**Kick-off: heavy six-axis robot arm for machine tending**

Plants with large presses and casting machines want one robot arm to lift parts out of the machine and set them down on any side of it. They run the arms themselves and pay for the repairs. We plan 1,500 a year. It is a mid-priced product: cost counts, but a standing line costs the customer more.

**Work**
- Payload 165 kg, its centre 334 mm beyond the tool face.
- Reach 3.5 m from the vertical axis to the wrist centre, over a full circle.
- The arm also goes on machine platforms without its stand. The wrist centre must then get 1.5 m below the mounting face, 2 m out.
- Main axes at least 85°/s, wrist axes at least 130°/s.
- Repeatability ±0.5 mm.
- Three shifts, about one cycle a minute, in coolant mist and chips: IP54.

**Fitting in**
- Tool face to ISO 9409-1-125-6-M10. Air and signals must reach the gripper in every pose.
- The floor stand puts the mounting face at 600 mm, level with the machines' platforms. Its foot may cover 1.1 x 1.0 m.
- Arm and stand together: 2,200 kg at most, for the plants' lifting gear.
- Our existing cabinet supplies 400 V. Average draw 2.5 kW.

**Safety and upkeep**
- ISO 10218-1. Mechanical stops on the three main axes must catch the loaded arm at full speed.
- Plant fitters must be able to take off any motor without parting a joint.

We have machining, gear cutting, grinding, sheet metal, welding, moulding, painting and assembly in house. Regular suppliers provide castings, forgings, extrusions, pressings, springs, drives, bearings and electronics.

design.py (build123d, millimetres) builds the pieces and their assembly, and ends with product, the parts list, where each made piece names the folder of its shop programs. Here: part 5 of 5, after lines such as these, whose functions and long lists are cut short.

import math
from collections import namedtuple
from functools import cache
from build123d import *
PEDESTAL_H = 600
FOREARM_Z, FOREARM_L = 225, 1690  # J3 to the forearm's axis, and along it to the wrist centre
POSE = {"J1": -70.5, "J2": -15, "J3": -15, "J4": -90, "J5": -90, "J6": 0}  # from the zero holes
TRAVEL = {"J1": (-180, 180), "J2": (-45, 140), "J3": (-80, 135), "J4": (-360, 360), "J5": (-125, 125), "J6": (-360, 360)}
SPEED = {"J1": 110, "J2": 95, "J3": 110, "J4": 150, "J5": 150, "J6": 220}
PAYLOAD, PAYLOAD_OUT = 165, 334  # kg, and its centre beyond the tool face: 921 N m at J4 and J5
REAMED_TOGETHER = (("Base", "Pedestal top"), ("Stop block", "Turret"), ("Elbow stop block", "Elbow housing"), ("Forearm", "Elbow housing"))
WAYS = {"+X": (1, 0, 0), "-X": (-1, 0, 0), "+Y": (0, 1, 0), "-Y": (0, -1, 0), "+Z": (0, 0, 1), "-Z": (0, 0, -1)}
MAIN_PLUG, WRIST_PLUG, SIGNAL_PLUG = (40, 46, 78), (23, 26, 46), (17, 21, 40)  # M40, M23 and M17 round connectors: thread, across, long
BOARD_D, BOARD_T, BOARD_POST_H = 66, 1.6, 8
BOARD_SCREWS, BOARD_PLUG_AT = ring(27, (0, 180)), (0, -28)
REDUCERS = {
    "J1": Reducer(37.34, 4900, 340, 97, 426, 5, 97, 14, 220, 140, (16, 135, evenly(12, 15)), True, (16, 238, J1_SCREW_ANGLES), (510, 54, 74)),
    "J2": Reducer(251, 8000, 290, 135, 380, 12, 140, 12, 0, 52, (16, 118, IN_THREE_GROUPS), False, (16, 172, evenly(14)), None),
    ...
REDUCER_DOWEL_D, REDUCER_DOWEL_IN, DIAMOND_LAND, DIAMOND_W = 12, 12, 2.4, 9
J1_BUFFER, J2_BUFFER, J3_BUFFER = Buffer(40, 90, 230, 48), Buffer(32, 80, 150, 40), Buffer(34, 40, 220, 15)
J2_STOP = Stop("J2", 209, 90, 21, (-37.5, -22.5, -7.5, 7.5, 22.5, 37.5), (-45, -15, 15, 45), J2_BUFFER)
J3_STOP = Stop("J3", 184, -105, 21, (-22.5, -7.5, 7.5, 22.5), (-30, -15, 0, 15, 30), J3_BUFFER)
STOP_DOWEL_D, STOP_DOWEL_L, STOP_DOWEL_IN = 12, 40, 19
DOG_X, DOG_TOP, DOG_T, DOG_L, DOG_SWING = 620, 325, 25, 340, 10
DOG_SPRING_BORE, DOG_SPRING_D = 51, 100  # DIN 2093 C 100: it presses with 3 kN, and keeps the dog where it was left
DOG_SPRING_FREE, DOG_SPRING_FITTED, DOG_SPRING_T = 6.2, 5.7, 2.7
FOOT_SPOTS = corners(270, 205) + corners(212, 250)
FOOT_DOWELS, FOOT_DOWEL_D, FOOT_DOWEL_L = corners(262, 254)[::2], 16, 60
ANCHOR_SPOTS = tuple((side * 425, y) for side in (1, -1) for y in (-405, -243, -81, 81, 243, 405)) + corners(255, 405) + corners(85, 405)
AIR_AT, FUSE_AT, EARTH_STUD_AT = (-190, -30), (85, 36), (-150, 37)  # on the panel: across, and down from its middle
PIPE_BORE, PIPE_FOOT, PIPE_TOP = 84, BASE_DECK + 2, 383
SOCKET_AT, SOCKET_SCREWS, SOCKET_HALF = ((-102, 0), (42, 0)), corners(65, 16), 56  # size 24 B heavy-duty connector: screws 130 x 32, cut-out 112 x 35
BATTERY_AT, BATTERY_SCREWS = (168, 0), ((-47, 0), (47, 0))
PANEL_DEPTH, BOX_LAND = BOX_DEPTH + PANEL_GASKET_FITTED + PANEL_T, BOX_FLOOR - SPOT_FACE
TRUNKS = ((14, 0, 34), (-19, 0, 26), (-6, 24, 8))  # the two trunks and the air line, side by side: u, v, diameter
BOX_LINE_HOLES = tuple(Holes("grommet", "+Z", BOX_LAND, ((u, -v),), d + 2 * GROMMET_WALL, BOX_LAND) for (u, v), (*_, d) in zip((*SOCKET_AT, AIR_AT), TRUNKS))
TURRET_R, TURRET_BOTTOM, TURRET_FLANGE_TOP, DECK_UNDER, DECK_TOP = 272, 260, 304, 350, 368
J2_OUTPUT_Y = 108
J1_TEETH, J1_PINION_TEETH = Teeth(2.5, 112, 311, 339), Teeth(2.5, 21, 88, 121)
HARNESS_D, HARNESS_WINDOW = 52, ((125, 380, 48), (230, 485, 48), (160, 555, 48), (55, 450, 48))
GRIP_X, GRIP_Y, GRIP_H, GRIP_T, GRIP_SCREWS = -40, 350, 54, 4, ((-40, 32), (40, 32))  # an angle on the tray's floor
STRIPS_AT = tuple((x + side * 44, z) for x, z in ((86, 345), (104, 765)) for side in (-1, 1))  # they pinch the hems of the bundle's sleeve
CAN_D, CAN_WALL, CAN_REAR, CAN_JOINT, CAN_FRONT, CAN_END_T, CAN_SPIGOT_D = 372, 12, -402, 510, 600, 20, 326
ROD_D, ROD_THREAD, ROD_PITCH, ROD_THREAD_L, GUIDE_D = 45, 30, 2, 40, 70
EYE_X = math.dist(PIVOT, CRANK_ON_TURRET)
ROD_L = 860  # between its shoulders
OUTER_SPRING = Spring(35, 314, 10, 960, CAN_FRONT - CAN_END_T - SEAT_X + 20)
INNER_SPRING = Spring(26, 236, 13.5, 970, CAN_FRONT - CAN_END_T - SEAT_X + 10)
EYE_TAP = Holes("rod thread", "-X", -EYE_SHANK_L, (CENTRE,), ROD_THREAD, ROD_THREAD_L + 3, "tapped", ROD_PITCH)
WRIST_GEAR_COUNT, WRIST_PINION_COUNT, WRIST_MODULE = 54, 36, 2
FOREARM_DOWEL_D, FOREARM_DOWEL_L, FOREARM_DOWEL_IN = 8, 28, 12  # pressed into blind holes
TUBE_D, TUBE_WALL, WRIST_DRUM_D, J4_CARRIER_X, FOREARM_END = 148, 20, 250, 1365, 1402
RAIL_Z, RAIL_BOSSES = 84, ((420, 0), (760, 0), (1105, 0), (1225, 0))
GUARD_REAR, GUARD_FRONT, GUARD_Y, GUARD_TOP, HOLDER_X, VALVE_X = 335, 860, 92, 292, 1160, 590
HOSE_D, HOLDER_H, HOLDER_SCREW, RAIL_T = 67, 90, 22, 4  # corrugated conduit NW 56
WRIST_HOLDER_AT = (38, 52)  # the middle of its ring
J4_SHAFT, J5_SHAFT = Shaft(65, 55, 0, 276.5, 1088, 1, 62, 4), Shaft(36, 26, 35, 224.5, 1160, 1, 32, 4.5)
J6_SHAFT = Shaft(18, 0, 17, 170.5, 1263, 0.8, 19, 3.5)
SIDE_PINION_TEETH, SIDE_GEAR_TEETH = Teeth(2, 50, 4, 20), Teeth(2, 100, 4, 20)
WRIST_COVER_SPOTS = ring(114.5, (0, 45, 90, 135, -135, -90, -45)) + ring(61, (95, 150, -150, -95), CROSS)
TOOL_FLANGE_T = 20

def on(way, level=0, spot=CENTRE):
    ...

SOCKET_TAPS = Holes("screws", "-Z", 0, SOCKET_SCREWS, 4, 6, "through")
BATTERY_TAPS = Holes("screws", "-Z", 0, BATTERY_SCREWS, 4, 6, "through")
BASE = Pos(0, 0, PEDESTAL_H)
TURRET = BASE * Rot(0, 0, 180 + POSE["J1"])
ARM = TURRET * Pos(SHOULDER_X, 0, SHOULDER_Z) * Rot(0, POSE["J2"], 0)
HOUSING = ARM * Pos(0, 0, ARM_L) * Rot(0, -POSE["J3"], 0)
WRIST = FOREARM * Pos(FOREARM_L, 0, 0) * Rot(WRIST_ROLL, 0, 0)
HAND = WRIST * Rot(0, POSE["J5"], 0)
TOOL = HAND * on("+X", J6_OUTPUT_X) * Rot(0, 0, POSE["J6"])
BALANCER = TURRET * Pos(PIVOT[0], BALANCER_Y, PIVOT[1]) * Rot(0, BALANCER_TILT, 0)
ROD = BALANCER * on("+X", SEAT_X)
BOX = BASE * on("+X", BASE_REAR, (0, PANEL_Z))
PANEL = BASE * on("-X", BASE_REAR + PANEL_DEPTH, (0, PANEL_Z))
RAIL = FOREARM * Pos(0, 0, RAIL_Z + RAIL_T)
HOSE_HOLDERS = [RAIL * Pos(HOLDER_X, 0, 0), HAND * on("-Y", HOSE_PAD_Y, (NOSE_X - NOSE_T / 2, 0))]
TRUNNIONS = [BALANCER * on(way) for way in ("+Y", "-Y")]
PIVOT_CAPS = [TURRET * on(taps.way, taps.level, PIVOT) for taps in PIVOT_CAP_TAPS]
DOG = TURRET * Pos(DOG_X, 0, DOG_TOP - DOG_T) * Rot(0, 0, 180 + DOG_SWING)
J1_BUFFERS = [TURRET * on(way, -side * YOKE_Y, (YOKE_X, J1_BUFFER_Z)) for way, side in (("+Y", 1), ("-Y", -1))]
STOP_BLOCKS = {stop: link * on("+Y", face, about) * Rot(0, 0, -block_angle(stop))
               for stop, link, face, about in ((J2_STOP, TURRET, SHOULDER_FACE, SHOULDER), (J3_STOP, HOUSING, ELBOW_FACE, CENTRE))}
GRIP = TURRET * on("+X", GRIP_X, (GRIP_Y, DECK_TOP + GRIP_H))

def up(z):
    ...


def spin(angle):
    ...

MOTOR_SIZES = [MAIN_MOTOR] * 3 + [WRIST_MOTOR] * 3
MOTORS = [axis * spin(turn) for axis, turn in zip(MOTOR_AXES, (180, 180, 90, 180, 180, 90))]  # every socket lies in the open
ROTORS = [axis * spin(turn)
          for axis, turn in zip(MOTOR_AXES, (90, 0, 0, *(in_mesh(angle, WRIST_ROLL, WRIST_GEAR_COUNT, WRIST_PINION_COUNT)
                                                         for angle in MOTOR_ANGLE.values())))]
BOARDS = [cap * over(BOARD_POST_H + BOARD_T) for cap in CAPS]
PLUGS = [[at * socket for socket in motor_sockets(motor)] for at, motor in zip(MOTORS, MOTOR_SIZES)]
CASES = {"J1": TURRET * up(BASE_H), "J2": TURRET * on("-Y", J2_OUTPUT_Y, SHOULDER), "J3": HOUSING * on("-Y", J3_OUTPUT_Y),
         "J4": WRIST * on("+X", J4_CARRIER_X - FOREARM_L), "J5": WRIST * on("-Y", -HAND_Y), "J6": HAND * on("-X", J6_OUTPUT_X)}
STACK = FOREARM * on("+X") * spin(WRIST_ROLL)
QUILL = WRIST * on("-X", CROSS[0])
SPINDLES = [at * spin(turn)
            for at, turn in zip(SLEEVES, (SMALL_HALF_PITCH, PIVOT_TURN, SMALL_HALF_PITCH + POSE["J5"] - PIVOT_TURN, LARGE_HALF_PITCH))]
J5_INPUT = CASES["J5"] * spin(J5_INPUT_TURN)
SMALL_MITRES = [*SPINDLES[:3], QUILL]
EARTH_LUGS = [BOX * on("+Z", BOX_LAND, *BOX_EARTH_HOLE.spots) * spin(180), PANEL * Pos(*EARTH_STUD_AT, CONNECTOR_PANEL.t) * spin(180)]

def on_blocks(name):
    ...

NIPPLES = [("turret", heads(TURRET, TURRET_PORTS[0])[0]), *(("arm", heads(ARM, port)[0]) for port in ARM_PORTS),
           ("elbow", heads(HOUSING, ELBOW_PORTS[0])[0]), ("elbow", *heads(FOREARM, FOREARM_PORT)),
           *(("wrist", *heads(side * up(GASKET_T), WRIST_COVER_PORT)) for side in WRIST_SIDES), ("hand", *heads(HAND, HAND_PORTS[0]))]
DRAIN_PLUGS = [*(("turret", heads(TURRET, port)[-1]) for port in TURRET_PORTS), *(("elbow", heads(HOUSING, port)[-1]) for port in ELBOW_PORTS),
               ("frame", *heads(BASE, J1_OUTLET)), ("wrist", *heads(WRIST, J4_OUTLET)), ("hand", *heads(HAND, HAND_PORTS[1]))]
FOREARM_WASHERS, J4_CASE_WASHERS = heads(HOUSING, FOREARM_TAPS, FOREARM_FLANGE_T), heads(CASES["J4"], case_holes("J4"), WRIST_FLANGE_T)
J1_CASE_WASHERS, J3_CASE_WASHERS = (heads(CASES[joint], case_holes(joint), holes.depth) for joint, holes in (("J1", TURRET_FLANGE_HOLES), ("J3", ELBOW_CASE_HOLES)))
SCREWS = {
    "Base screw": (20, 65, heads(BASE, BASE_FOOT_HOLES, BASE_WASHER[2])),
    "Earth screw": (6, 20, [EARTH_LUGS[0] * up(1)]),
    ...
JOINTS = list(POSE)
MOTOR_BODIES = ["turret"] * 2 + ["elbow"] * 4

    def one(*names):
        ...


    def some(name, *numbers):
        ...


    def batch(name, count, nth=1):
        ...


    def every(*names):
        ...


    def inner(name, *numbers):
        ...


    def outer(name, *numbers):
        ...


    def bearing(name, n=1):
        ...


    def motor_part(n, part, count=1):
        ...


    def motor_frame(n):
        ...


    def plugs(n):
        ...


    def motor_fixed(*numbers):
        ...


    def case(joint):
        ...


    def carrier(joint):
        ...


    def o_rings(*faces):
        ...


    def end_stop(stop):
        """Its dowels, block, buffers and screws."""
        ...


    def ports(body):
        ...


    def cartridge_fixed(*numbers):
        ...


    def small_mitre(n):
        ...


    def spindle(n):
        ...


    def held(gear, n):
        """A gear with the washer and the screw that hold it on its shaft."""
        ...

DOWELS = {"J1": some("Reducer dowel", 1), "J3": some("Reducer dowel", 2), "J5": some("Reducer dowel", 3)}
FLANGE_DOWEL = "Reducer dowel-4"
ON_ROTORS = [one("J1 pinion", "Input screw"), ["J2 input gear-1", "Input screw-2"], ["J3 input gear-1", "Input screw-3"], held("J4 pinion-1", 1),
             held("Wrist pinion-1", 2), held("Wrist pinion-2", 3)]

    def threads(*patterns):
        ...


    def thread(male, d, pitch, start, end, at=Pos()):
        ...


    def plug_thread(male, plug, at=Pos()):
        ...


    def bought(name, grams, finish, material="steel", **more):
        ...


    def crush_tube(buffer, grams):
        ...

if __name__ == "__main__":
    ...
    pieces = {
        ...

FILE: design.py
        "Small mitre gear": bought("stock mitre gear, module 2.5, 20 teeth, bore 15, hardened and lapped", 110, "ground steel"),
        "Large mitre gear": bought("stock mitre gear, module 2.5, 28 teeth, bore 42, dished front, hardened and lapped", 300, "ground steel"),
        "Pipe seal": bought("rotary shaft seal 100 x 120 x 12, type A, nbr", 75, "black rubber", "rubber NBR"),
        "Drum seal": bought("rotary shaft seal 216 x 236 x 10, type A, nbr", 130, "black rubber", "rubber NBR"),
        "Pivot seal": bought("rotary shaft seal 75 x 95 x 10, type A, nbr", 50, "black rubber", "rubber NBR"),
        "Key": bought("parallel key DIN6885 A 6 x 6 x 16, steel C45", 4, "bright steel"),
        "Small key": bought("parallel key DIN6885 A 5 x 5 x 18, steel C45", 3, "bright steel"),
        "Mitre washer": bought("large washer ISO7093 M6, 18 x 1.6", 3, "zinc steel"),
        "Quill circlip": bought("shaft circlip DIN 471 50 x 2, groove 47 x 2.15", 10, "blackened spring steel", "spring steel", flexible=True),
        "Eye circlip": bought("bore circlip DIN 472 80 x 2.5, groove 83.5 x 2.65", 22, "blackened spring steel", "spring steel", flexible=True),
        "Dog spring": bought(f"conical disc spring, series C, {DOG_SPRING_D} x {DOG_SPRING_BORE} x {DOG_SPRING_T}, free height {DOG_SPRING_FREE}", 123,
                             "blackened spring steel", "spring steel"),
        "Reducer dowel": bought(f"hardened diamond dowel pin {REDUCER_DOWEL_D} m6 x {2 * REDUCER_DOWEL_IN}, one half relieved, steel", 17, "ground steel"),
        "Forearm dowel": bought(f"hardened dowel pin {FOREARM_DOWEL_D} m6 x {FOREARM_DOWEL_L}, steel, ISO 8734", 11, "ground steel"),
        "Stop dowel": bought(f"hardened dowel pin {STOP_DOWEL_D} m6 x {STOP_DOWEL_L}, steel, ISO 8734", 35, "ground steel"),
        "Base dowel": bought(f"hardened dowel pin {FOOT_DOWEL_D} m6 x {FOOT_DOWEL_L}, steel, ISO 8734", 94, "ground steel"),
        "Base washer": bought("hardened washer EN 14399-6 M20, 37 x 4", 22, "blackened steel"),
        "Forearm washer": {"bought": "ISO7089 M12"}, "J4 case washer": {"bought": "ISO7089 M10"},
        "J1 case washer": {"bought": "ISO7089 M16", "finish": "blackened steel"}, "J3 case washer": {"bought": "ISO7089 M12", "finish": "blackened steel"},
        "Lock nut": {"bought": "ISO7040 M6"},
        "Guard nut": {"bought": "ISO7040 M8"},
        "Rod nut": bought("all-metal lock nut M30x2, class 10", 230, "blackened steel", threads=[thread(False, ROD_THREAD, ROD_PITCH, 0, 25.6)]),
        "Floor anchor": bought("resin floor anchor M20 with washer and nut", 240, "blackened steel"),
        "Stop buffer": crush_tube(J2_BUFFER, 240), "Elbow stop buffer": crush_tube(J3_BUFFER, 170), "J1 buffer": crush_tube(J1_BUFFER, 420),
        "Grease nipple": bought("short straight cone grease nipple with M10x1 taper thread", 6, "zinc steel", threads=[thread(True, 10, 1, -5.5, 0)]),
        "Drain plug": bought("taper screw plug DIN 906, M10x1, steel, with hexagon socket", 4, "zinc steel", threads=[thread(True, 10, 1, -8, 0)]),
        "Wrist drain plug": {"bought": "ISO4026 M8x10"}, "Eye lock screw": {"bought": "ISO4026 M8x10"},
        "Main power plug": bought("keyed M40 power and brake plug, 6 poles, 630 V 70 A", 320, "black plastic", "zinc", threads=[plug_thread(False, MAIN_PLUG)]),
        "Power plug": bought("keyed M23 power and brake plug, 6 poles, 630 V 30 A", 70, "black plastic", "zinc", threads=[plug_thread(False, WRIST_PLUG)]),
        "Signal plug": bought("keyed M17 encoder plug, 8 poles, 60 V 3.6 A", 40, "black plastic", "zinc", threads=[plug_thread(False, SIGNAL_PLUG)]),
        "Panel socket": bought("heavy-duty panel socket, size 24 B, modular insert with rear cable clamp, 1000 V 70 A, IP65 flange", 420, "grey paint",
                               "aluminium", threads=threads(SOCKET_TAPS)),
        "Cabinet plug": bought("heavy-duty plug with latching hood, size 24 B, 1000 V 70 A", 380, "grey plastic", "PA6"),
        "Battery box": bought("panel battery box with four D cells, 6 V, lid on the outside, IP65", 650, "black plastic", "ABS",
                              threads=threads(BATTERY_TAPS)),
        "Battery fuse": bought("panel fuse holder M12x1 with fuse 5 x 20, 1 A, IP67", 9, "black plastic", "PA6", threads=[thread(True, 12, 1, 0, 12)]),
        "Fuse nut": bought("lock nut M12x1", 2, "nickel", "brass", threads=[thread(False, 12, 1, 0, 3)]),
        "Earth lug": bought("crimp cable lug M6 for 6 mm2", 3, "tin", "copper"),
        "Trunk grommet": bought("split cable grommet with cord grip, for a 76 window and cables of 34, 26 and 8", 110, "black rubber", "rubber NBR"),
        "Pipe bush": bought("cable protection bush for a pipe of 84 bore", 16, "black plastic", "PA6"),
        "Cable tie": bought("cable tie 4.8 x 300, nylon, 220 N", 2, "black plastic", "PA6", flexible=True),
        "Long cable tie": bought("cable tie 4.8 x 370, nylon, 220 N", 2, "black plastic", "PA6", flexible=True),
        "Air inlet": bought("bulkhead push-in fitting 8 mm, M16x1", 40, "nickel", "brass", threads=[thread(True, 16, 1, 0, 18)]),
        "Air inlet nut": bought("lock nut M16x1", 5, "nickel", "brass", threads=[thread(False, 16, 1, 0, 5)]),
        "Valve terminal": bought("valve terminal for the tool, four 5/2 valves, 24 V 6 W", 1900, "#2f6fa8 plastic", "aluminium"),
        "Hose holder": bought("conduit holder NW 56 with a swivelling insert, on a post", 260, "#39456b plastic", "PA6-GF30"),
        "Wrist hose holder": bought("conduit end holder NW 56, crosswise on a foot", 240, "#39456b plastic", "PA6-GF30"),
        **{f"{line} grommet": bought(f"sealing grommet IP67 for a line of {d}, hole {hole.d}, wall {hole.depth}", d // 3, "black rubber", "rubber NBR")
           for line, (*_, d), hole in zip(("Power", "Signal", "Air"), TRUNKS, BOX_LINE_HOLES)},
    }
    pieces["Balancer rod"]["threads"] = [thread(True, ROD_THREAD, ROD_PITCH, -70, -35),
                                         thread(True, ROD_THREAD, ROD_PITCH, ROD_L + 5, ROD_L + ROD_THREAD_L)]
    pieces["Rod eye"]["threads"] = [thread(False, ROD_THREAD, ROD_PITCH, 0, -EYE_TAP.depth, on(EYE_TAP.way, EYE_TAP.level))]

    # ============================================================ bodies and joints
    bodies = {
        "frame": one("Base") + carrier("J1") + o_rings("J1 carrier") + ports("frame"),
        "J1 stop": one("Stop dog"),
        "turret": one("Turret", "Pipe seal", "Turret cover", "Harness clamp", "Grip plate", "Trunk grommet", "Cable tie", "Long cable tie",
                      "Stop pin", "Stop pin screw", "Dog spring") + batch("J1 buffer", 2) + o_rings("J1 case", "J2 case")
        + case("J1") + case("J2") + motor_fixed(1, 2) + ports("turret") + outer("Centre bearing") + inner("Pivot bearing", 1, 2)
        + batch("Pivot pin", 2) + DOWELS["J1"] + batch("J1 case washer", len(J1_CASE_WASHERS))
        + batch("Pivot cap", 2) + batch("Lock nut", 2) + sum(end_stop(J2_STOP), [])
        + every("Clamp bolt", "Grip screw", "J1 case screw", "J2 case screw", "Pivot cap screw", "Turret cover screw"),
        "arm": one("Lower arm", "Arm cover", "Crank pin", "Eye spacer") + carrier("J2") + carrier("J3") + ports("arm") + inner("Pivot bearing", 3)
        + some("Harness clamp", 2, 3) + batch("Clamp screw", 4) + batch("Sleeve strip", len(STRIPS_AT))
        + o_rings("J2 carrier", "J3 carrier") + every("J2 carrier screw", "J3 carrier screw", "Crank pin screw", "Arm cover screw", "Strip screw"),
        "balancer": one("Balancer housing", "Front cap", "Rear cover", "Rod guide", "Rod wiper", "Guide plate", "Outer spring", "Inner spring")
        + batch("Guide bush", 2) + outer("Pivot bearing", 1, 2) + every("Front cap screw", "Guide screw", "Rear cover screw"),
        "rod": one("Balancer rod", "Spring seat", "Rod nut", "Rod eye", "Eye lock screw", "Eye circlip") + outer("Pivot bearing", 3),
        "elbow": one("Elbow housing", "Forearm", "Drum seal", "Hose rail", "Valve guard", "Valve terminal", "Hose holder", "J4 input seal",
                     "Tail shim") + case("J3") + carrier("J4") + motor_fixed(3, 4, 5, 6) + ports("elbow")
        + outer("J4 gear bearing") + outer("Tail bearing") + batch("Forearm dowel", 2) + ["Harness clamp-4"] + batch("Clamp screw", 2, 3)
        + sum(end_stop(J3_STOP), []) + batch("Forearm washer", len(FOREARM_WASHERS))
        + outer("J4 hub bearing") + DOWELS["J3"] + batch("J3 case washer", len(J3_CASE_WASHERS))
        + o_rings("J3 case", "J4 carrier", "Forearm") + some("Lock nut", 3, 4, 5, 6) + batch("Guard nut", 2)
        + every("J3 case screw", "J4 carrier screw", "Forearm screw", "Rail screw", "Guard screw", "Fitting screw"),
        "wrist": one("Wrist body", "Retainer", "Neck plate") + case("J4") + case("J5") + cartridge_fixed(1, 2, 4) + ports("wrist") + outer("J5 quill bearing")
        + batch("Wrist gasket", 2) + batch("Wrist cover", 2) + batch("J4 case washer", len(J4_CASE_WASHERS))
        + inner("J5 support bearing") + batch("Wrist drain plug", 4) + o_rings("J4 case", "J5 case", "Sleeve")
        + every("J4 case screw", "J5 case screw", "Retainer screw", "Wrist cover screw", "Neck screw"),
        "hand": one("Tilting housing", "Pivot seal", "Wrist hose holder") + carrier("J5") + case("J6") + cartridge_fixed(3) + ports("hand")
        + outer("J5 support bearing") + DOWELS["J5"] + o_rings("J5 carrier", "J6 case") + every("J5 carrier screw", "J6 case screw", "Holder screw"),
        "flange": one("Tool flange") + carrier("J6") + o_rings("J6 carrier") + [FLANGE_DOWEL, "Wrist drain plug-5"] + every("J6 carrier screw"),
        "J1 input": one("Centre gear", "J1 input gear") + inner("Centre bearing") + every("Centre gear screw"),
        "J4 shaft": one("J4 gear", "J4 shaft", "J4 input gear", "Quill seal", "J5 steady jacket") + inner("J4 gear bearing")
        + inner("J4 hub bearing") + outer("J5 gear bearing") + outer("J5 hub bearing") + outer("J5 steady") + batch("J4 spline O-ring", 2),
        "J5 input": one("J5 input gear") + held("Side gear-2", 7),
        "J5 cross": spindle(4) + held("Side pinion-2", 5),
        "J5 shaft": one("J5 gear", "J5 shaft", "J5 quill", "Quill circlip", "J6 steady jacket") + ["Large mitre gear-2", "Key-6"]
        + inner("J5 gear bearing") + inner("J5 hub bearing") + inner("J5 steady") + inner("J5 quill bearing") + batch("J5 spline O-ring", 2)
        + outer("J6 gear bearing") + outer("J6 steady") + outer("J6 quill bearing", 1, 2),
        "J6 input": spindle(3) + one("J6 input gear", "J6 input screw"),
        "J6 pivot": spindle(2) + held("Side gear-1", 6),
        "J6 cross": spindle(1) + held("Side pinion-1", 4),
        "J6 shaft": one("J6 gear", "J6 shaft", "J6 quill", "Quill spacer") + small_mitre(4) + inner("J6 gear bearing") + inner("J6 steady")
        + inner("Tail bearing") + inner("J6 quill bearing", 1, 2) + batch("J6 spline O-ring", 2),
        **{f"J{n} rotor": motor_part(n, "rotor") + gear for n, gear in enumerate(ON_ROTORS, 1)},
    }
    # The wrist is coupled: J4 carries the J5 and J6 gears round, and J5 rolls the J6 input on its mitre gear. Each of these shafts
    # has one pair of bearings and turns by the sum of two angles; it is listed on two hinges in series, the bearings between them
    SHARES = {"J5 rotor": motor_part(5, "bearing", 2), "J6 rotor": motor_part(6, "bearing", 2), "J6 input": batch("Cartridge bearing cage", 2, 3)}
    bodies = {name: [copy for copy in copies if copy not in sum(SHARES.values(), [])] for name, copies in bodies.items()} | {f"{name} balls": copies
        for name, copies in SHARES.items()}

    def where(frame, *at):
        return [round(v, 4) for v in (frame * Pos(*at)).position]

    def toward(frame, way="+Z"):
        return [round(v, 7) for v in (frame * Pos(*WAYS[way])).position - frame.position]

    def hinge(name, parent, frame, moves=None, **more):
        return {"name": name, "type": "hinge", "on": parent, "moves": moves or name, "at": where(frame, 0, 0, 0), "axis": toward(frame), **more}

    AXES = (("frame", "turret", CASES["J1"]), ("turret", "arm", ARM * on("+Y", J2_OUTPUT_Y)), ("arm", "elbow", CASES["J3"]),
            ("elbow", "wrist", CASES["J4"]), ("wrist", "hand", WRIST * on("+Y")), ("hand", "flange", TOOL))
    joints = [
        *(hinge(joint, parent, frame, link, range=[end - POSE[joint] for end in TRAVEL[joint]])
          for joint, (parent, link, frame) in zip(JOINTS, AXES)),
        hinge("J1 stop", "turret", DOG * up(DOG_T / 2), range=[-2 * DOG_SWING, 0], holds_by=one("Dog spring", "Stop dog")),
        hinge("balancer", "turret", BALANCER * on("+Y")),
        {"name": "rod", "type": "slide", "on": "balancer", "moves": "rod", "at": where(BALANCER, CAN_FRONT, 0, 0), "axis": toward(BALANCER, "+X")},
        hinge("J1 input", "turret", TURRET * up(J1_TEETH.start)), hinge("J4 shaft", "wrist", STACK * up(J4_CARRIER_X)),
        hinge("J5 input", "wrist", J5_INPUT), hinge("J5 cross", "wrist", SPINDLES[3]), hinge("J5 shaft", "wrist", QUILL),
        hinge("J6 pivot", "wrist", SPINDLES[1]), hinge("J6 cross", "wrist", SPINDLES[0]), hinge("J6 shaft", "wrist", QUILL),
        *(hinge(f"{joint} rotor", body, at) for joint, body, at in zip(JOINTS[:4], MOTOR_BODIES, ROTORS)),
        *(joint for name, body, at in zip(SHARES, ("elbow", "elbow", "hand"), (*ROTORS[4:], SPINDLES[2]))
          for joint in (hinge(f"{name} balls", body, at), hinge(name, f"{name} balls", at))),
    ]

    def couple(follows, drive, ratio, follower, driver, **more):
        return {"follows": follows, "drive": drive, "ratio": ratio, "between": [follower, driver], **more}

    def reduces(joint, follows, sign):
        return couple(follows, joint, sign * REDUCERS[joint].ratio, f"{joint} input gear-1", *carrier(joint), unit=True)

    # Overall ratios: J1 199, J2 251, J3 211, J4 178.5, J5 171, J6 123.
    FIRST_STAGE, SIDE_STAGE = WRIST_GEAR_COUNT / WRIST_PINION_COUNT, SIDE_GEAR_TEETH.count / SIDE_PINION_TEETH.count
    couples = [
        reduces("J1", "J1 input", 1), couple("J1 rotor", "J1 input", J1_TEETH.count / J1_PINION_TEETH.count, "J1 pinion-1", "Centre gear-1"),
        reduces("J2", "J2 rotor", 1), reduces("J3", "J3 rotor", 1),
        couple("J4 shaft", "J4", REDUCERS["J4"].ratio - 1, "J4 input gear-1", *carrier("J4"), unit=True),
        couple("J4 rotor", "J4", -FIRST_STAGE * REDUCERS["J4"].ratio, "J4 pinion-1", "J4 gear-1"),
        reduces("J5", "J5 input", -1), couple("J5 cross", "J5 input", -SIDE_STAGE, "Side pinion-2", "Side gear-2"),
        couple("J5 shaft", "J5 cross", -1, "Large mitre gear-2", "Large mitre gear-1"),
        couple("J5 rotor", "J5 shaft", FIRST_STAGE, "Wrist pinion-1", "J5 gear-1"),
        reduces("J6", "J6 input", 1), couple("J6 pivot", "J6 input", -1, "Small mitre gear-2", "Small mitre gear-3"),
        couple("J6 cross", "J6 pivot", -SIDE_STAGE, "Side pinion-1", "Side gear-1"),
        couple("J6 shaft", "J6 cross", -1, "Small mitre gear-4", "Small mitre gear-1"),
        couple("J6 rotor", "J6 shaft", FIRST_STAGE, "Wrist pinion-2", "J6 gear-1"),
        couple("J5 rotor balls", "J4", -FIRST_STAGE, "Wrist pinion-1", "J5 gear-1"),
        couple("J6 rotor balls", "J4", -FIRST_STAGE, "Wrist pinion-2", "J6 gear-1"),
        couple("J6 input balls", "J5", 1, "Small mitre gear-3", "Small mitre gear-2"),
    ]
    # The reducers set the ratings: stall torque x ratio x 0.8 (0.7 through the wrist's gears) is 6370, 8030, 6750, 1120, 1080 and 770 N m.
    drives = [{"joint": joint, "by": motor_part(n, "stator") + motor_part(n, "rotor"), "rated": unit.torque, "peak": round(2.5 * unit.torque),
               "speed": SPEED[joint], "brake": True,
               **({"with": "J4"} if n > 4 else {})} for n, (joint, unit) in enumerate(REDUCERS.items(), 1)]
    joins = [
        *([wall, plate, "weld"] for wall in batch("Pedestal side", 2) + batch("Pedestal end", 2) for plate in one("Pedestal foot", "Pedestal top")),  # MAG fillet welds
        *([end, side, "weld"] for end in batch("Pedestal end", 2) for side in batch("Pedestal side", 2)),
        *([*pair, "press"] for pair in (
            one("Cable pipe", "Base"), one("Pipe seal", "Turret"), one("Drum seal", "Forearm"), one("Pivot seal", "Tilting housing"),
            one("J4 input seal", "Forearm"), one("Quill seal", "J4 input gear"), one("Rod guide", "Front cap"), one("Rod wiper", "Rod guide"),
            one("J5 steady jacket", "J4 shaft"), one("J6 steady jacket", "J5 shaft"),
            one("Large mitre gear", "J5 cross shaft"), ["Large mitre gear-2", "J5 quill-1"], ["Small mitre gear-4", "J6 quill-1"],
            *([f"Small mitre gear-{n}", f"Mitre shaft-{n}"] for n in (1, 2, 3)),
            *zip(("Side pinion-1", "Side gear-1", "J6 input gear-1", "Side pinion-2", "Side gear-2"),
                 batch("Mitre shaft", 3) + one("J5 cross shaft", "J5 input gear")),
            *([pinion, *motor_part(n, "rotor")] for n, (pinion, *_) in enumerate(ON_ROTORS[3:], 4)),
            *([dowel, seat] for dowels, seat in zip(DOWELS.values(), one("J1 reducer case", "J3 reducer case", "J5 reducer carrier")) for dowel in dowels),
            [FLANGE_DOWEL, "Tool flange-1"],
            *([dowel, seat] for stop, seat in zip(STOP_BLOCKS, one("Turret", "Elbow housing")) for dowel in end_stop(stop)[0]),
            *([f"{name}-{n}", f"{seat}-1"] for n in (1, 2)
              for name, seat in (("Base dowel", "Pedestal top"), ("Pipe bush", "Cable pipe"), ("Forearm dowel", "Elbow housing"),
                                 ("Pivot bearing outer ring", "Balancer housing"), ("Guide bush", "Rod guide"),
                                 *((f"{joint} spline O-ring", f"{joint} shaft") for joint in JOINTS[3:]))))),
        *([*inner(name, n), shaft, "press"] for name, n, shaft in (
            ("Centre bearing", 1, "Centre gear-1"), ("J4 hub bearing", 1, "J4 gear-1"), ("J5 hub bearing", 1, "J5 gear-1"),
            ("J5 support bearing", 1, "Cartridge sleeve-2"),
            ("Pivot bearing", 3, "Crank pin-1"), ("J4 gear bearing", 1, "J4 gear-1"), ("J5 gear bearing", 1, "J5 gear-1"),
            ("J6 gear bearing", 1, "J6 gear-1"), ("Tail bearing", 1, "J6 gear-1"), ("J5 quill bearing", 1, "J5 quill-1"),
            *(("J6 quill bearing", n, "J6 quill-1") for n in (1, 2)), *(("Cartridge bearing", n, spindle((n + 1) // 2)[0]) for n in range(1, 9)))),
        *([*inner(f"{joint} steady"), f"{joint} shaft-1", "glue"] for joint in ("J5", "J6")),  # retaining compound, against the shoulder
        *([tie, "Turret cover-1", "tie"] for tie in one("Cable tie", "Long cable tie")),
        *([f"Cabinet plug-{n}", f"Panel socket-{n}", "snap"] for n in (1, 2)),  # a lever latches each hood
    ]

    # ============================================================ order of assembly
    def put(copies, frame=None, way="+Z", travel=130):
        step = {"put": [copies] if isinstance(copies, str) else copies}
        return {**step, "from": toward(frame, way), "travel": travel} if frame else step

    def in_turn(copies, frame, way="+Z", travel=130):
        return [put(copy, frame, way, travel) for copy in copies]

    def drive_in(name, count=None, nth=1):
        _, length, places = SCREWS[name]
        count = count or len(places)
        return put(batch(name, count, nth), places[count * (nth - 1)], travel=length + 2)

    def group(name, *steps):
        return {"group": name, "steps": list(steps)}

    def reducer(joint):
        return case(joint) + carrier(joint) + one(f"{joint} input gear") * REDUCERS[joint].through

    def fit_reducer(joint, frame, way="+Z", travel=130):
        """Its O-rings are stuck in their grooves with grease."""
        return [group(f"{joint} reducer", put(reducer(joint)), put(o_rings(f"{joint} case"), CASES[joint], "-Z" if joint == "J5" else "+Z"),
                      put(o_rings(f"{joint} carrier"), CASES[joint], "-Z"), *[put("Quill seal-1", STACK)] * (joint == "J4"),
                      *in_turn(DOWELS.get(joint, ()), CASES[joint], "-Z" if joint == "J5" else "+Z")),
                put(f"@{joint} reducer", frame, way, travel)]

    def fit_stop(stop):
        dowels, block, buffers, bolts = end_stop(stop)
        ends = dict(zip(batch("Stop buffer", 2) + batch("Elbow stop buffer", 2), on_blocks("buffer")))
        return [*in_turn((dowels, block, bolts), ARM, "+Y", 60), *(put(buffer, ends[buffer], travel=12) for buffer in buffers)]

    def fit_motor(n):
        at, size = MOTORS[n - 1], "Main" if n < 4 else "Wrist"
        return [group(f"motor {n}", put(motor_frame(n) + motor_part(n, "rotor")), *in_turn(motor_part(n, "O-ring") + ON_ROTORS[n - 1], at),
                      put(f"Encoder board-{n}", at, "-Z"), drive_in("Board screw", 2, n), *in_turn([f"Cap O-ring-{n}", f"Encoder cap-{n}"], at, "-Z"),
                      drive_in("Cap screw", 2, n)),
                put(f"@motor {n}", at, "-Z", 450), drive_in(f"{size} motor screw", 4, (n - 1) % 3 + 1),
                *in_turn(plugs(n), PLUGS[n - 1][0], travel=20)]

    def fit_small_mitre(n):
        key, *rest = small_mitre(n)
        return [put(key, SMALL_MITRES[n - 1], "+X", 8), *in_turn(rest, SMALL_MITRES[n - 1], "-Z")]

    def fit_cartridge(n):
        at = SPINDLES[n - 1]
        head = fit_small_mitre(n) if n < 4 else [put("Key-5", at, "+X"), put("Large mitre gear-1", at, "-Z")]
        pivot_sleeve = [group("pivot sleeve", put("Cartridge sleeve-2"), put(bearing("J5 support bearing"), at, "-Z"))] * (n == 2)
        return [group(f"cartridge {n}", put(spindle(n)[0]), *head, *pivot_sleeve,
                      *in_turn([bearing("Cartridge bearing", 2 * n - 1), f"Bearing spacer-{n}", "@pivot sleeve" if pivot_sleeve else f"Cartridge sleeve-{n}",
                                bearing("Cartridge bearing", 2 * n)], at), put(f"Key-{n}", at, "+X"),
                      put(f"Cartridge shim-{n}", at, "-Z"), *[put(o_rings("Sleeve"), at, "-Z")] * (n == 2)),
                put(f"@cartridge {n}", at, travel=170), drive_in("Cartridge screw", 4, n)]

    def fit_spline_rings(joint):
        return [put(f"{joint} spline O-ring-{n}", STACK, way, 50) for n, way in ((1, "-Z"), (2, "+Z"))]

    def fit_shaft(joint, length):
        """Its shoulder pushes the steady down the tube."""
        return [group(f"{joint} steady", put(bearing(f"{joint} steady")), put(f"{joint} steady jacket-1", STACK)),
                group(f"{joint} shaft", put(f"{joint} shaft-1"), put(f"@{joint} steady", STACK, travel=length), *fit_spline_rings(joint)),
                put(f"@{joint} shaft", STACK, "-Z", length + 50)]

    def from_the_side(copy, at, lift, axis):
        """Brought in toward the axis, then set down along its own."""
        outward = (axis.inverse() * at).position
        outward = axis * spin(math.degrees(math.atan2(outward.Y, outward.X)))
        return {"put": [copy], "path": [[lift * v for v in toward(at)], [200 * v for v in toward(outward, "+X")]]}

    def drive_in_round(flange, axis):
        _, length, places = SCREWS[f"{flange} screw"]
        return [from_the_side(f"{flange} {part}-{n}", at, lift, axis) for n, at in enumerate(places, 1) for part, lift in (("washer", 3), ("screw", length + 2))]

    order = [
        put("Pedestal foot-1"), put(batch("Pedestal side", 2), BASE), put(batch("Pedestal end", 2), BASE, travel=600), put("Pedestal top-1", BASE),
        put(batch("Floor anchor", len(ANCHOR_SPOTS)), BASE), put(batch("Base dowel", 2), BASE), put("Base-1", BASE),
        put(batch("Base washer", len(FOOT_SPOTS)), BASE, travel=60), drive_in("Base screw"),
        group("pipe", put("Cable pipe-1"), put("Pipe bush-1", BASE, "-Z"), put("Pipe bush-2", BASE)), put("@pipe", BASE),
        *fit_reducer("J1", BASE, travel=200), drive_in("J1 carrier screw"), put("Centre gear-1", BASE), drive_in("Centre gear screw"),
        put(bearing("Centre bearing"), BASE),
        group("turret", put("Turret-1"), put("Pipe seal-1", TURRET, "-Z"), put("Drain plug-1", TURRET, travel=500),
              *(put(f"J1 buffer-{n}", at, travel=12) for n, at in enumerate(J1_BUFFERS, 1)),
              *in_turn(one("Stop dog", "Dog spring", "Stop pin", "Stop pin screw"), TURRET, "-Z")),
        put("@turret", BASE, travel=200), put(batch("J1 case washer", len(J1_CASE_WASHERS)), BASE, travel=80), drive_in("J1 case screw"), *fit_motor(1),
        group("cable grip", put("Grip plate-1"), put("Trunk grommet-1", GRIP)), put("@cable grip", TURRET, travel=200), drive_in("Grip screw"),
        *fit_reducer("J2", TURRET, "+Y"), drive_in("J2 case screw"), *fit_motor(2),
        *fit_stop(J2_STOP), put("Lower arm-1", ARM, "+Y"), drive_in("J2 carrier screw"),
        group("elbow", put("Elbow housing-1"), *fit_reducer("J3", HOUSING, "+Y"), put(batch("J3 case washer", len(J3_CASE_WASHERS)), HOUSING, "-Y", 40),
              drive_in("J3 case screw"), *fit_stop(J3_STOP),
              put(batch("Forearm dowel", 2) + one("Forearm O-ring", "Tail shim"), HOUSING, "+X", 150)),
        put("@elbow", ARM, "-Y"), drive_in("J3 carrier screw"), *fit_motor(3),
        group("quills", put("J5 quill-1"), put(bearing("J5 quill bearing"), QUILL), put("Quill circlip-1", QUILL),
              put("Key-6", QUILL, "+X"), put("Large mitre gear-2", QUILL, "-Z"),
              group("J6 quill", put("J6 quill-1"), put(bearing("J6 quill bearing", 2), QUILL, "-Z")), put("@J6 quill", QUILL, travel=150),
              put(bearing("J6 quill bearing"), QUILL, "-Z"), put("Quill spacer-1", QUILL, "-Z"),
              {"put": ["Small key-4"], "path": [[4 * v for v in toward(QUILL, "+X")], [40 * v for v in toward(QUILL, "-Z")]]},
              *fit_small_mitre(4)[1:]),
        group("hand", put("Tilting housing-1"), put("Pivot seal-1", HAND, "+Y"), *fit_cartridge(3), put("J6 input gear-1", HAND, "+X"),
              put("J6 input screw-1", HAND, "+X"),
              *fit_reducer("J6", HAND, "+X"), drive_in("J6 case screw"),
              group("tool flange", put("Tool flange-1"), put(FLANGE_DOWEL, TOOL, "-Z")), put("@tool flange", HAND, "+X"), drive_in("J6 carrier screw"),
              put("Wrist drain plug-5", TOOL)),

        group("wrist", put("Wrist body-1"), put(batch("Wrist drain plug", 2), WRIST, "-Y", 20), put(batch("Wrist drain plug", 2, 2), WRIST, "+Y", 20),
              put("@quills", QUILL), put("Retainer-1", QUILL), drive_in("Retainer screw"), *fit_cartridge(1),
              put("@hand", WRIST, "+X", 250), *fit_reducer("J5", WRIST, "-Y"), drive_in("J5 case screw"), drive_in("J5 carrier screw"),
              *fit_cartridge(4), *in_turn(held("Side pinion-2", 5) + held("Side gear-2", 7), WRIST, "-Y"), *fit_cartridge(2),
              *in_turn(held("Side pinion-1", 4) + held("Side gear-1", 6) + one("Wrist gasket", "Wrist cover"), WRIST, "+Y"),
              drive_in("Wrist cover screw", len(WRIST_COVER_SPOTS)),
              *in_turn(("Wrist gasket-2", "Wrist cover-2"), WRIST, "-Y"),
              drive_in("Wrist cover screw", len(WRIST_COVER_SPOTS), 2)),
        # the shafts' front ends stand in the open while the J4 reducer and the wrist slide onto them
        group("shafts", put("J4 shaft-1"), *fit_spline_rings("J4"), *fit_shaft("J5", J5_SHAFT.length), *fit_shaft("J6", J6_SHAFT.length),
              *(step for joint, seats in (("J4", ("gear", "hub")), ("J5", ("gear", "hub")), ("J6", ("gear",)))
                for step in (group(f"{joint} gear", put(f"{joint} gear-1"), *(put(bearing(f"{joint} {seat} bearing"), STACK) for seat in seats)),
                             put(f"@{joint} gear", STACK, "-Z", 170))),
              put(bearing("Tail bearing"), STACK, "-Z")),
        group("forearm", put("Forearm-1"), put("@shafts", STACK, "-Z", J6_SHAFT.length)),
        put("@forearm", STACK, travel=160), *drive_in_round("Forearm", STACK), *fit_motor(4), *fit_motor(5), *fit_motor(6),
        put(one("J4 input seal", "Drum seal"), STACK), *fit_reducer("J4", STACK), drive_in("J4 carrier screw"),
        put("@wrist", STACK), *drive_in_round("J4 case", STACK), put("Neck plate-1", WRIST, "-Z"), drive_in("Neck screw"),
        # the balancer is closed in a guarded press
        group("guide", put("Rod guide-1"), put("Guide bush-1", ROD, "-Z"), *in_turn(("Guide bush-2", "Rod wiper-1"), ROD)),
        group("spring pack", put("Front cap-1"), put("@guide", ROD, "-Z"), put("Guide plate-1", ROD), drive_in("Guide screw"),
              put("Balancer rod-1", ROD, travel=1000), put("Rod eye-1", ROD), put("Eye lock screw-1", BALANCER, travel=15),
              *in_turn((bearing("Pivot bearing", 3), "Eye circlip-1"), BALANCER, "+Y"), put("Eye spacer-1", BALANCER, "-Y"),
              *in_turn(one("Inner spring", "Outer spring", "Spring seat", "Rod nut"), ROD, "-Z", 950)),
        group("balancer", put("Balancer housing-1"), put("@spring pack", ROD, travel=900), drive_in("Front cap screw"),
              *(put(bearing("Pivot bearing", n), at) for n, at in enumerate(TRUNNIONS, 1))),
        {"put": ["@balancer"], "path": [[130 * v for v in toward(BALANCER, "-X")], [450 * v for v in toward(TURRET * Rot(0, -25, 0))]]},
        *(step for n, at in enumerate(PIVOT_CAPS, 1)
          for step in (*in_turn([f"Pivot pin-{n}", f"Pivot cap-{n}"], at, travel=95), drive_in("Pivot cap screw", 4, n))),
        # jacking screws bring the eye in line with the clevis; the spacer backs the inner ring while the pin is pressed in
        put("Crank pin-1", ARM, "+Y", 170), drive_in("Crank pin screw"), put("Rear cover-1", ROD, "-Z"), drive_in("Rear cover screw"),
        group("panel", put("Connector panel-1"), put(batch("Panel socket", 2) + one("Battery box"), PANEL), drive_in("Socket screw"),
              put(one("Air inlet", "Battery fuse", "Earth stud"), PANEL, "-Z"),
              put("Earth lug-2", PANEL), put(one("Air inlet nut", "Fuse nut") + ["Lock nut-7"], PANEL)),
        group("box", put("Connector box-1"), put(one("Power grommet", "Signal grommet", "Air grommet"), BOX)),
        put("@box", BOX), drive_in("Box screw"), put("Earth lug-1", BOX), drive_in("Earth screw"),
        put("Panel gasket-1", BOX), put("@panel", BASE, "+X"), drive_in("Panel screw"), put(batch("Cabinet plug", 2), BASE, "+X"),
        group("turret cover", put("Turret cover-1"), put("Harness clamp-1", TURRET, "-Y"), drive_in("Clamp bolt"),
              put(batch("Lock nut", 2), TURRET, "-Y")),
        put("@turret cover", TURRET, "+Y"), drive_in("Turret cover screw"), {"put": one("Cable tie", "Long cable tie"), "in_place": "tied"},
        *(step for n in (2, 3, 4) for step in (put(f"Harness clamp-{n}", ARM, "+Y"), drive_in("Clamp screw", 2, n - 1))),
        put("Arm cover-1", ARM, "+Y"), drive_in("Arm cover screw"), put(batch("Sleeve strip", len(STRIPS_AT)), ARM, "+Y"), drive_in("Strip screw"),
        group("hose rail", put("Hose rail-1"), put(one("Valve terminal", "Hose holder"), RAIL), drive_in("Fitting screw"),
              put(some("Lock nut", 3, 4, 5, 6), RAIL, "-Z"),
              put("Valve guard-1", RAIL, "+Y"), drive_in("Guard screw"), put(batch("Guard nut", 2), RAIL, "-Y", 14)),
        put("@hose rail", RAIL), drive_in("Rail screw"),
        put("Wrist hose holder-1", HOSE_HOLDERS[1]), drive_in("Holder screw"),
        *(put(f"{name}-{n}", at, travel=15) for name, places in (("Grease nipple", NIPPLES), ("Drain plug", DRAIN_PLUGS))
          for n, (_, at) in enumerate(places, 1) if (name, n) != ("Drain plug", 1)),
    ]

    # ============================================================ cables
    FRAMES = {"frame": BASE, "turret": TURRET, "arm": ARM, "elbow": HOUSING, "wrist": WRIST, "hand": HAND}

    def via(body, *points):
        return [(body, (FRAMES[body] * Pos(*p)).position) for p in points]

    def out_of(body, frame, *heights):
        return [(body, (frame * up(z)).position) for z in heights]

    def cable(d, finish, points):
        ways = [(b[1] - a[1]).normalized() for a, b in zip(points, points[1:])]
        return {"d": d, "finish": finish,
                "through": [[body, [round(v, 1) for v in p], [round(v, 3) for v in (a + b).normalized()]]
                            for (body, p), a, b in zip(points, ways[:1] + ways, ways + ways[-1:])]}

    def leads(n, *ways):
        """The power and the encoder lead of a motor, each along its way to its plug."""
        body = MOTOR_BODIES[n - 1]
        return [cable(d, "black rubber", via(body, *way) + out_of(body, at, plug[2] + 15, plug[2]))
                for d, way, at, plug in zip((17 if n < 4 else 11, 6), ways, PLUGS[n - 1], (MOTOR_SIZES[n - 1].plug, SIGNAL_PLUG))]

    def beside(way, x=0, y=0, z=0):
        return way[:1] + [(p[0] + x, p[1] + y, p[2] + z) for p in way[1:]]

    def through_j1(u, v):
        """Up the pipe, round the free loop in the tray and through the grommet; the lines keep their places side by side."""
        return [(body, (FRAMES[body] * Pos(*p) * spin(heading) * Rot(0, -climb, 0) * Pos(0, u, v)).position) for body, *p, heading, climb in J1_LOOP]

    GRIP_Z = DECK_TOP + GRIP_H
    TURRET_BRANCH, ELBOW_BRANCH = (GRIP_X + 40, GRIP_Y, GRIP_Z), (172, 164, 247)
    J1_LOOP = (("frame", 0, 0, PIPE_FOOT, 303, 90), ("turret", 0, 0, 280, 158, 90), ("turret", 0, 0, PIPE_TOP, 123, 90),
               ("turret", -16, 25, 452, 123, 45), ("turret", -58, 84, 482, 130, 0), ("turret", -128, 156, 468, 130, -12),
               ("turret", -178, 248, 440, 90, -12), ("turret", -146, 321, 425, 45, -5),
               *(("turret", GRIP_X - x, GRIP_Y, GRIP_Z, 0, 0) for x in (30, 5)), ("turret", *TURRET_BRANCH, 0, 0))  # body, x, y, z, heading, climb
    ACROSS_TRAY = [TURRET_BRANCH, (48, 335, 414), (70, 285, 402), (70, 150, 402), (60, 40, 405), (56, -20, 418), (54, -52, 468)]
    TO_J1 = ACROSS_TRAY + [(10, -54, 505), (-70, -58, 490), (-150, -90, 475), (-218, -160, 490), (-255, -186, 550), (-230, -188, 600)]
    TO_J2 = ACROSS_TRAY + [(58, -54, 540), (90, -66, 620), (180, -125, 660), (330, -215, 630), (450, -240, 586)]
    UNDER_MOTORS = [ELBOW_BRANCH, (125, 160, 212), (95, 125, 196), (82, 66, 198), (40, 36, 199)]
    TO_J3 = UNDER_MOTORS + [(-50, 44, 194), (-130, 36, 150), (-160, -10, 70), (-150, -60, -30), (-122, -100, -140), (-84, -128, -225), (-34, -152, -252),
                            (10, -164, -230)]
    TO_REAR = UNDER_MOTORS + [(-45, 22, 198)]
    TO_WRIST = ([(-115, 0, 198), (-150, -50, 182), (-135, -105, 168), (-85, -124, 162)],
                [(-86, -8, 205), (-88, -63, 213), (-88, -120, 222), (-82, -146, 254), (-58, -150, 283)],
                [(-105, 50, 206), (-145, 76, 252), (-140, 80, 315), (-90, 84, 346)])
    # Supply, all from the cabinet, whose two-channel stop circuit opens two contactors ahead of the amplifier and drops the brake supply:
    #   three phases of 400 V and earth for each motor from the six-axis amplifier; at full speed the back EMF is 343 V (J2) and 350 V (J6)
    #     J1 to J3: 1.43 N m/A, 28 A at stall, limited to 70 A peak; 10 mm2 cores, M40 plugs and socket contacts of 70 A
    #     J4 to J6: 1.28 N m/A, 7 A at stall, 22 A peak; 2.5 mm2 cores, M23 plugs of 30 A
    #   90 V for the six brakes from the amplifier's brake output, 0.4 A each, two cores in each power lead
    #   5 V, 0.3 A, and an RS-485 pair for each encoder board; with the cabinet off, 6 V from the battery box, through a 1 A fuse,
    #     feeds only their turn counters, 0.1 mA in all, so that the cells last their shelf life
    #   earth, 6 mm2, from the power socket to the base's own screw and on to the panel's stud, both on bare metal; the motors earth the links
    #   24 V, 0.3 A, and air at 6 bar for the valve terminal
    # Panel socket-1 feeds the trunk of J1 to J3, Panel socket-2 that of the wrist motors and the signals. Both rise through the J1 pipe
    # and lie free for 1.24 m between the socket's clamp and the grommet: J1 twists them 145 degrees a metre. Behind the grommet they branch
    # to J1 and J2; the rest lies loose in a sleeve as far as the elbow, where it branches to J3 to J6 and the valve terminal.
    cables = [
        *(cable(d, "black rubber",
                out_of("frame", PANEL * Pos(*spot), -70, -90)
                + via("frame", (590, spot[0], 20), (560, spot[0] + 40, -250), (540, spot[0] + 150, -500), (540, spot[0] + 330, d / 2 - PEDESTAL_H)))
          for d, spot in zip((30, 24), SOCKET_AT)),
        cable(8, "#2f7fd8 plastic",
              out_of("frame", PANEL * Pos(*AIR_AT), -22, -40) + via("frame", (560, -185, 40), (570, -150, -250), (590, -60, -520), (590, 120, 4 - PEDESTAL_H))),
        *(cable(d, "black rubber",
                out_of("frame", PANEL * Pos(*spot), 32, 60, PANEL_DEPTH + 10)
                + via("frame", (270, 0.85 * spot[0], 105), (120, -2 * u, 62), (32 + u, -u / 2, 92))
                + through_j1(u, v))
          for (u, v, d), spot in zip(TRUNKS, SOCKET_AT)),
        cable(2, "red plastic", out_of("frame", PANEL * on("-X", BATTERY_AT[0], (15, 60)), 38, 50)
              + out_of("frame", PANEL * Pos(FUSE_AT[0] + 2.5, FUSE_AT[1]), 48, 32)),
        cable(2, "red plastic", out_of("frame", PANEL * Pos(FUSE_AT[0] - 2.5, FUSE_AT[1]), 32, 48)
              + out_of("frame", PANEL * Pos(SOCKET_AT[1][0] + 30, 8), 48, 32)),
        cable(2, "black plastic",
              out_of("frame", PANEL * on("-X", BATTERY_AT[0], (-15, 60)), 38, 50) + out_of("frame", PANEL * Pos(SOCKET_AT[1][0] + 30, -8), 48, 32)),
        *(cable(4, "#a6c828 plastic", start + out_of("frame", EARTH_LUGS[0] * on("+X", 0, (0, 3)), 31, 28, 19))
          for start in (out_of("frame", PANEL * Pos(SOCKET_AT[0][0] - 45, -5), 32, 42) + out_of("frame", PANEL * Pos(EARTH_STUD_AT[0] - 45, -8), 55),
                        out_of("frame", EARTH_LUGS[1] * on("+X", 0, (0, 3)), 19, 31) + out_of("frame", PANEL * Pos(EARTH_STUD_AT[0] - 48, EARTH_STUD_AT[1]), 22, 55))),
        cable(8, "#2f7fd8 plastic",
              out_of("frame", PANEL * Pos(*AIR_AT), 18, PANEL_DEPTH + 3, PANEL_DEPTH + 12)
              + via("frame", (322, -160, 149), (316, -110, 150), (285, -60, 148), (200, 5, 130), (120, 48, 105), (10, 36, 115))
              + through_j1(*TRUNKS[2][:2])),
        *leads(1, beside(TO_J1, x=-9), beside(TO_J1, x=-9, y=9, z=9)), *leads(2, beside(TO_J2, x=9), beside(TO_J2, x=9, y=9, z=9)),
        cable(HARNESS_D, "#9a9db5 fabric",
              via("turret", TURRET_BRANCH, (62, 372, 424), (132, 438, 456), (202, 478, 516), (288, 482, 597),
                  (326, 482, 635), (420, 462, 640), (549, 425, 587))
              + via("arm", (-59, 380, -53), (52, 335, -33), (94, 295, 60), (90, 268, 160), (78, 260, 250), (80, 262, 340), (92, 262, 640),
                    (98, 260, 800), (100, 261, 860), (122, 300, 922), (150, 425, 975))
              + via("elbow", (184, 472, 30), (218, 405, 150), (272, 290, 245), (292, 198, 296), (244, 165, 289), (192, 164, 259), ELBOW_BRANCH)),
        *leads(3, TO_J3, beside(TO_J3, x=-11)),
        *(lead for n, way in enumerate(TO_WRIST, 4)
          for lead in leads(n, beside(TO_REAR, y=11 * (n - 5), z=8) + way,
                            beside(TO_REAR, y=8 * (n - 5), z=-8) + [(x - 9, y, z - 9) for x, y, z in way])),
        *(cable(4, "black plastic",
                out_of(body, board * Pos(*BOARD_PLUG_AT), BOARD_T + 2) + out_of(body, board * Pos(0, -37), BOARD_T + 3, BOARD_T + BOARD_POST_H))
          for body, board in zip(MOTOR_BODIES, BOARDS)),
        *(cable(d, finish, via("elbow", ELBOW_BRANCH, (150, 165, 300), (190, 135 + y / 2, 368), (300, 30 + y, 400), (410, y, 365),
                               (VALVE_X - 125, y, 355), (VALVE_X - 110, y, 355)))
          for d, finish, y in ((8, "#2f7fd8 plastic", 15), (6, "grey plastic", -15))),
        cable(22, "#c9d3ea plastic",
              via("elbow", (VALVE_X + 110, 0, 355), (765, -5, 358), (830, -25, 425), (765, -50, 492), (580, -70, 492), (510, -78, 420),
                  (580, -78, 348), (800, -65, 345),
                                         (950, -15, 362), (1080, 0, 388), (HOLDER_X + 10, 0, FOREARM_Z + RAIL_Z + RAIL_T + HOLDER_H))),
        cable(HOSE_D, "#2c3a5e rubber",
              out_of("elbow", HOSE_HOLDERS[0] * on("+X", 0, (0, HOLDER_H)), 10, 60) + via("elbow", (1350, 65, 385), (1480, 150, 350))
              + via("wrist", (-105, 80, -200), (-20, 30, -178), (85, 0, -115))
              + via("hand", (-65, -10, -215), (10, -50, -330), (125, -120, -360), (205, -170, -270), (200, -165, -130))
              + out_of("hand", HOSE_HOLDERS[1] * on("+Y", 0, WRIST_HOLDER_AT), -15, 20)),
    ]

    product = {
        "name": "Six-axis shelf robot with spring balancer, 3.5 m reach",
        "yearly": 1500,
        "pieces": pieces, "bodies": bodies, "joins": joins, "joints": joints, "couples": couples, "drives": drives,
        "loops": [{"between": ["rod", "arm"], "at": where(BALANCER, EYE_X, 0, 0), "axis": toward(ARM, "+Y")}],
        "followers": [{"joint": "J1 stop", "between": one("Stop dog", "Base"), "pushed": True}],
        "stops": [{"joint": "J1 stop", "at": end, "between": ["Stop dog-1", f"J1 buffer-{n}"]} for n, end in enumerate((0, -2 * DOG_SWING), 1)],
        "springs": [{"copy": copy, "from": ["balancer", where(BALANCER, CAN_FRONT - CAN_END_T, 0, 0)],
                     "to": ["rod", where(BALANCER, CAN_FRONT - CAN_END_T - spring.fitted, 0, 0)]}
                    for copy, spring in zip(one("Outer spring", "Inner spring"), (OUTER_SPRING, INNER_SPRING))],
        "tools": [{"on": "Tool flange-1", "at": where(TOOL, 0, 0, TOOL_FLANGE_T + PAYLOAD_OUT), "payload_kg": PAYLOAD}],
        "cables": cables, "order": order,
        "tolerances": {"together": [list(pair) for pair in REAMED_TOGETHER]},
        "show": [{"move": {"J2": 35, "J3": 25, "J4": 90, "J5": 10, "J6": -30}, "seconds": 1.5},
                 {"move": {"J2": 10, "J3": 30, "J5": -20, "J6": 150}, "seconds": 1},
                 {"move": {"J1": 85, "J2": 65, "J3": 25, "J5": 40, "J6": 360}, "seconds": 2},
                 {"move": {"J1": 0, "J2": 0, "J3": 0, "J4": 0, "J5": 0, "J6": 0}, "seconds": 2}],
        "stands": False, "mounted": one("Pedestal foot") + batch("Floor anchor", len(ANCHOR_SPOTS)),
        "spec": {"grams": 1920000, "volts": 400, "watts": 2500, "ip": 54, "mates": [["Tool flange-1", "PCD 125"]]},
    }
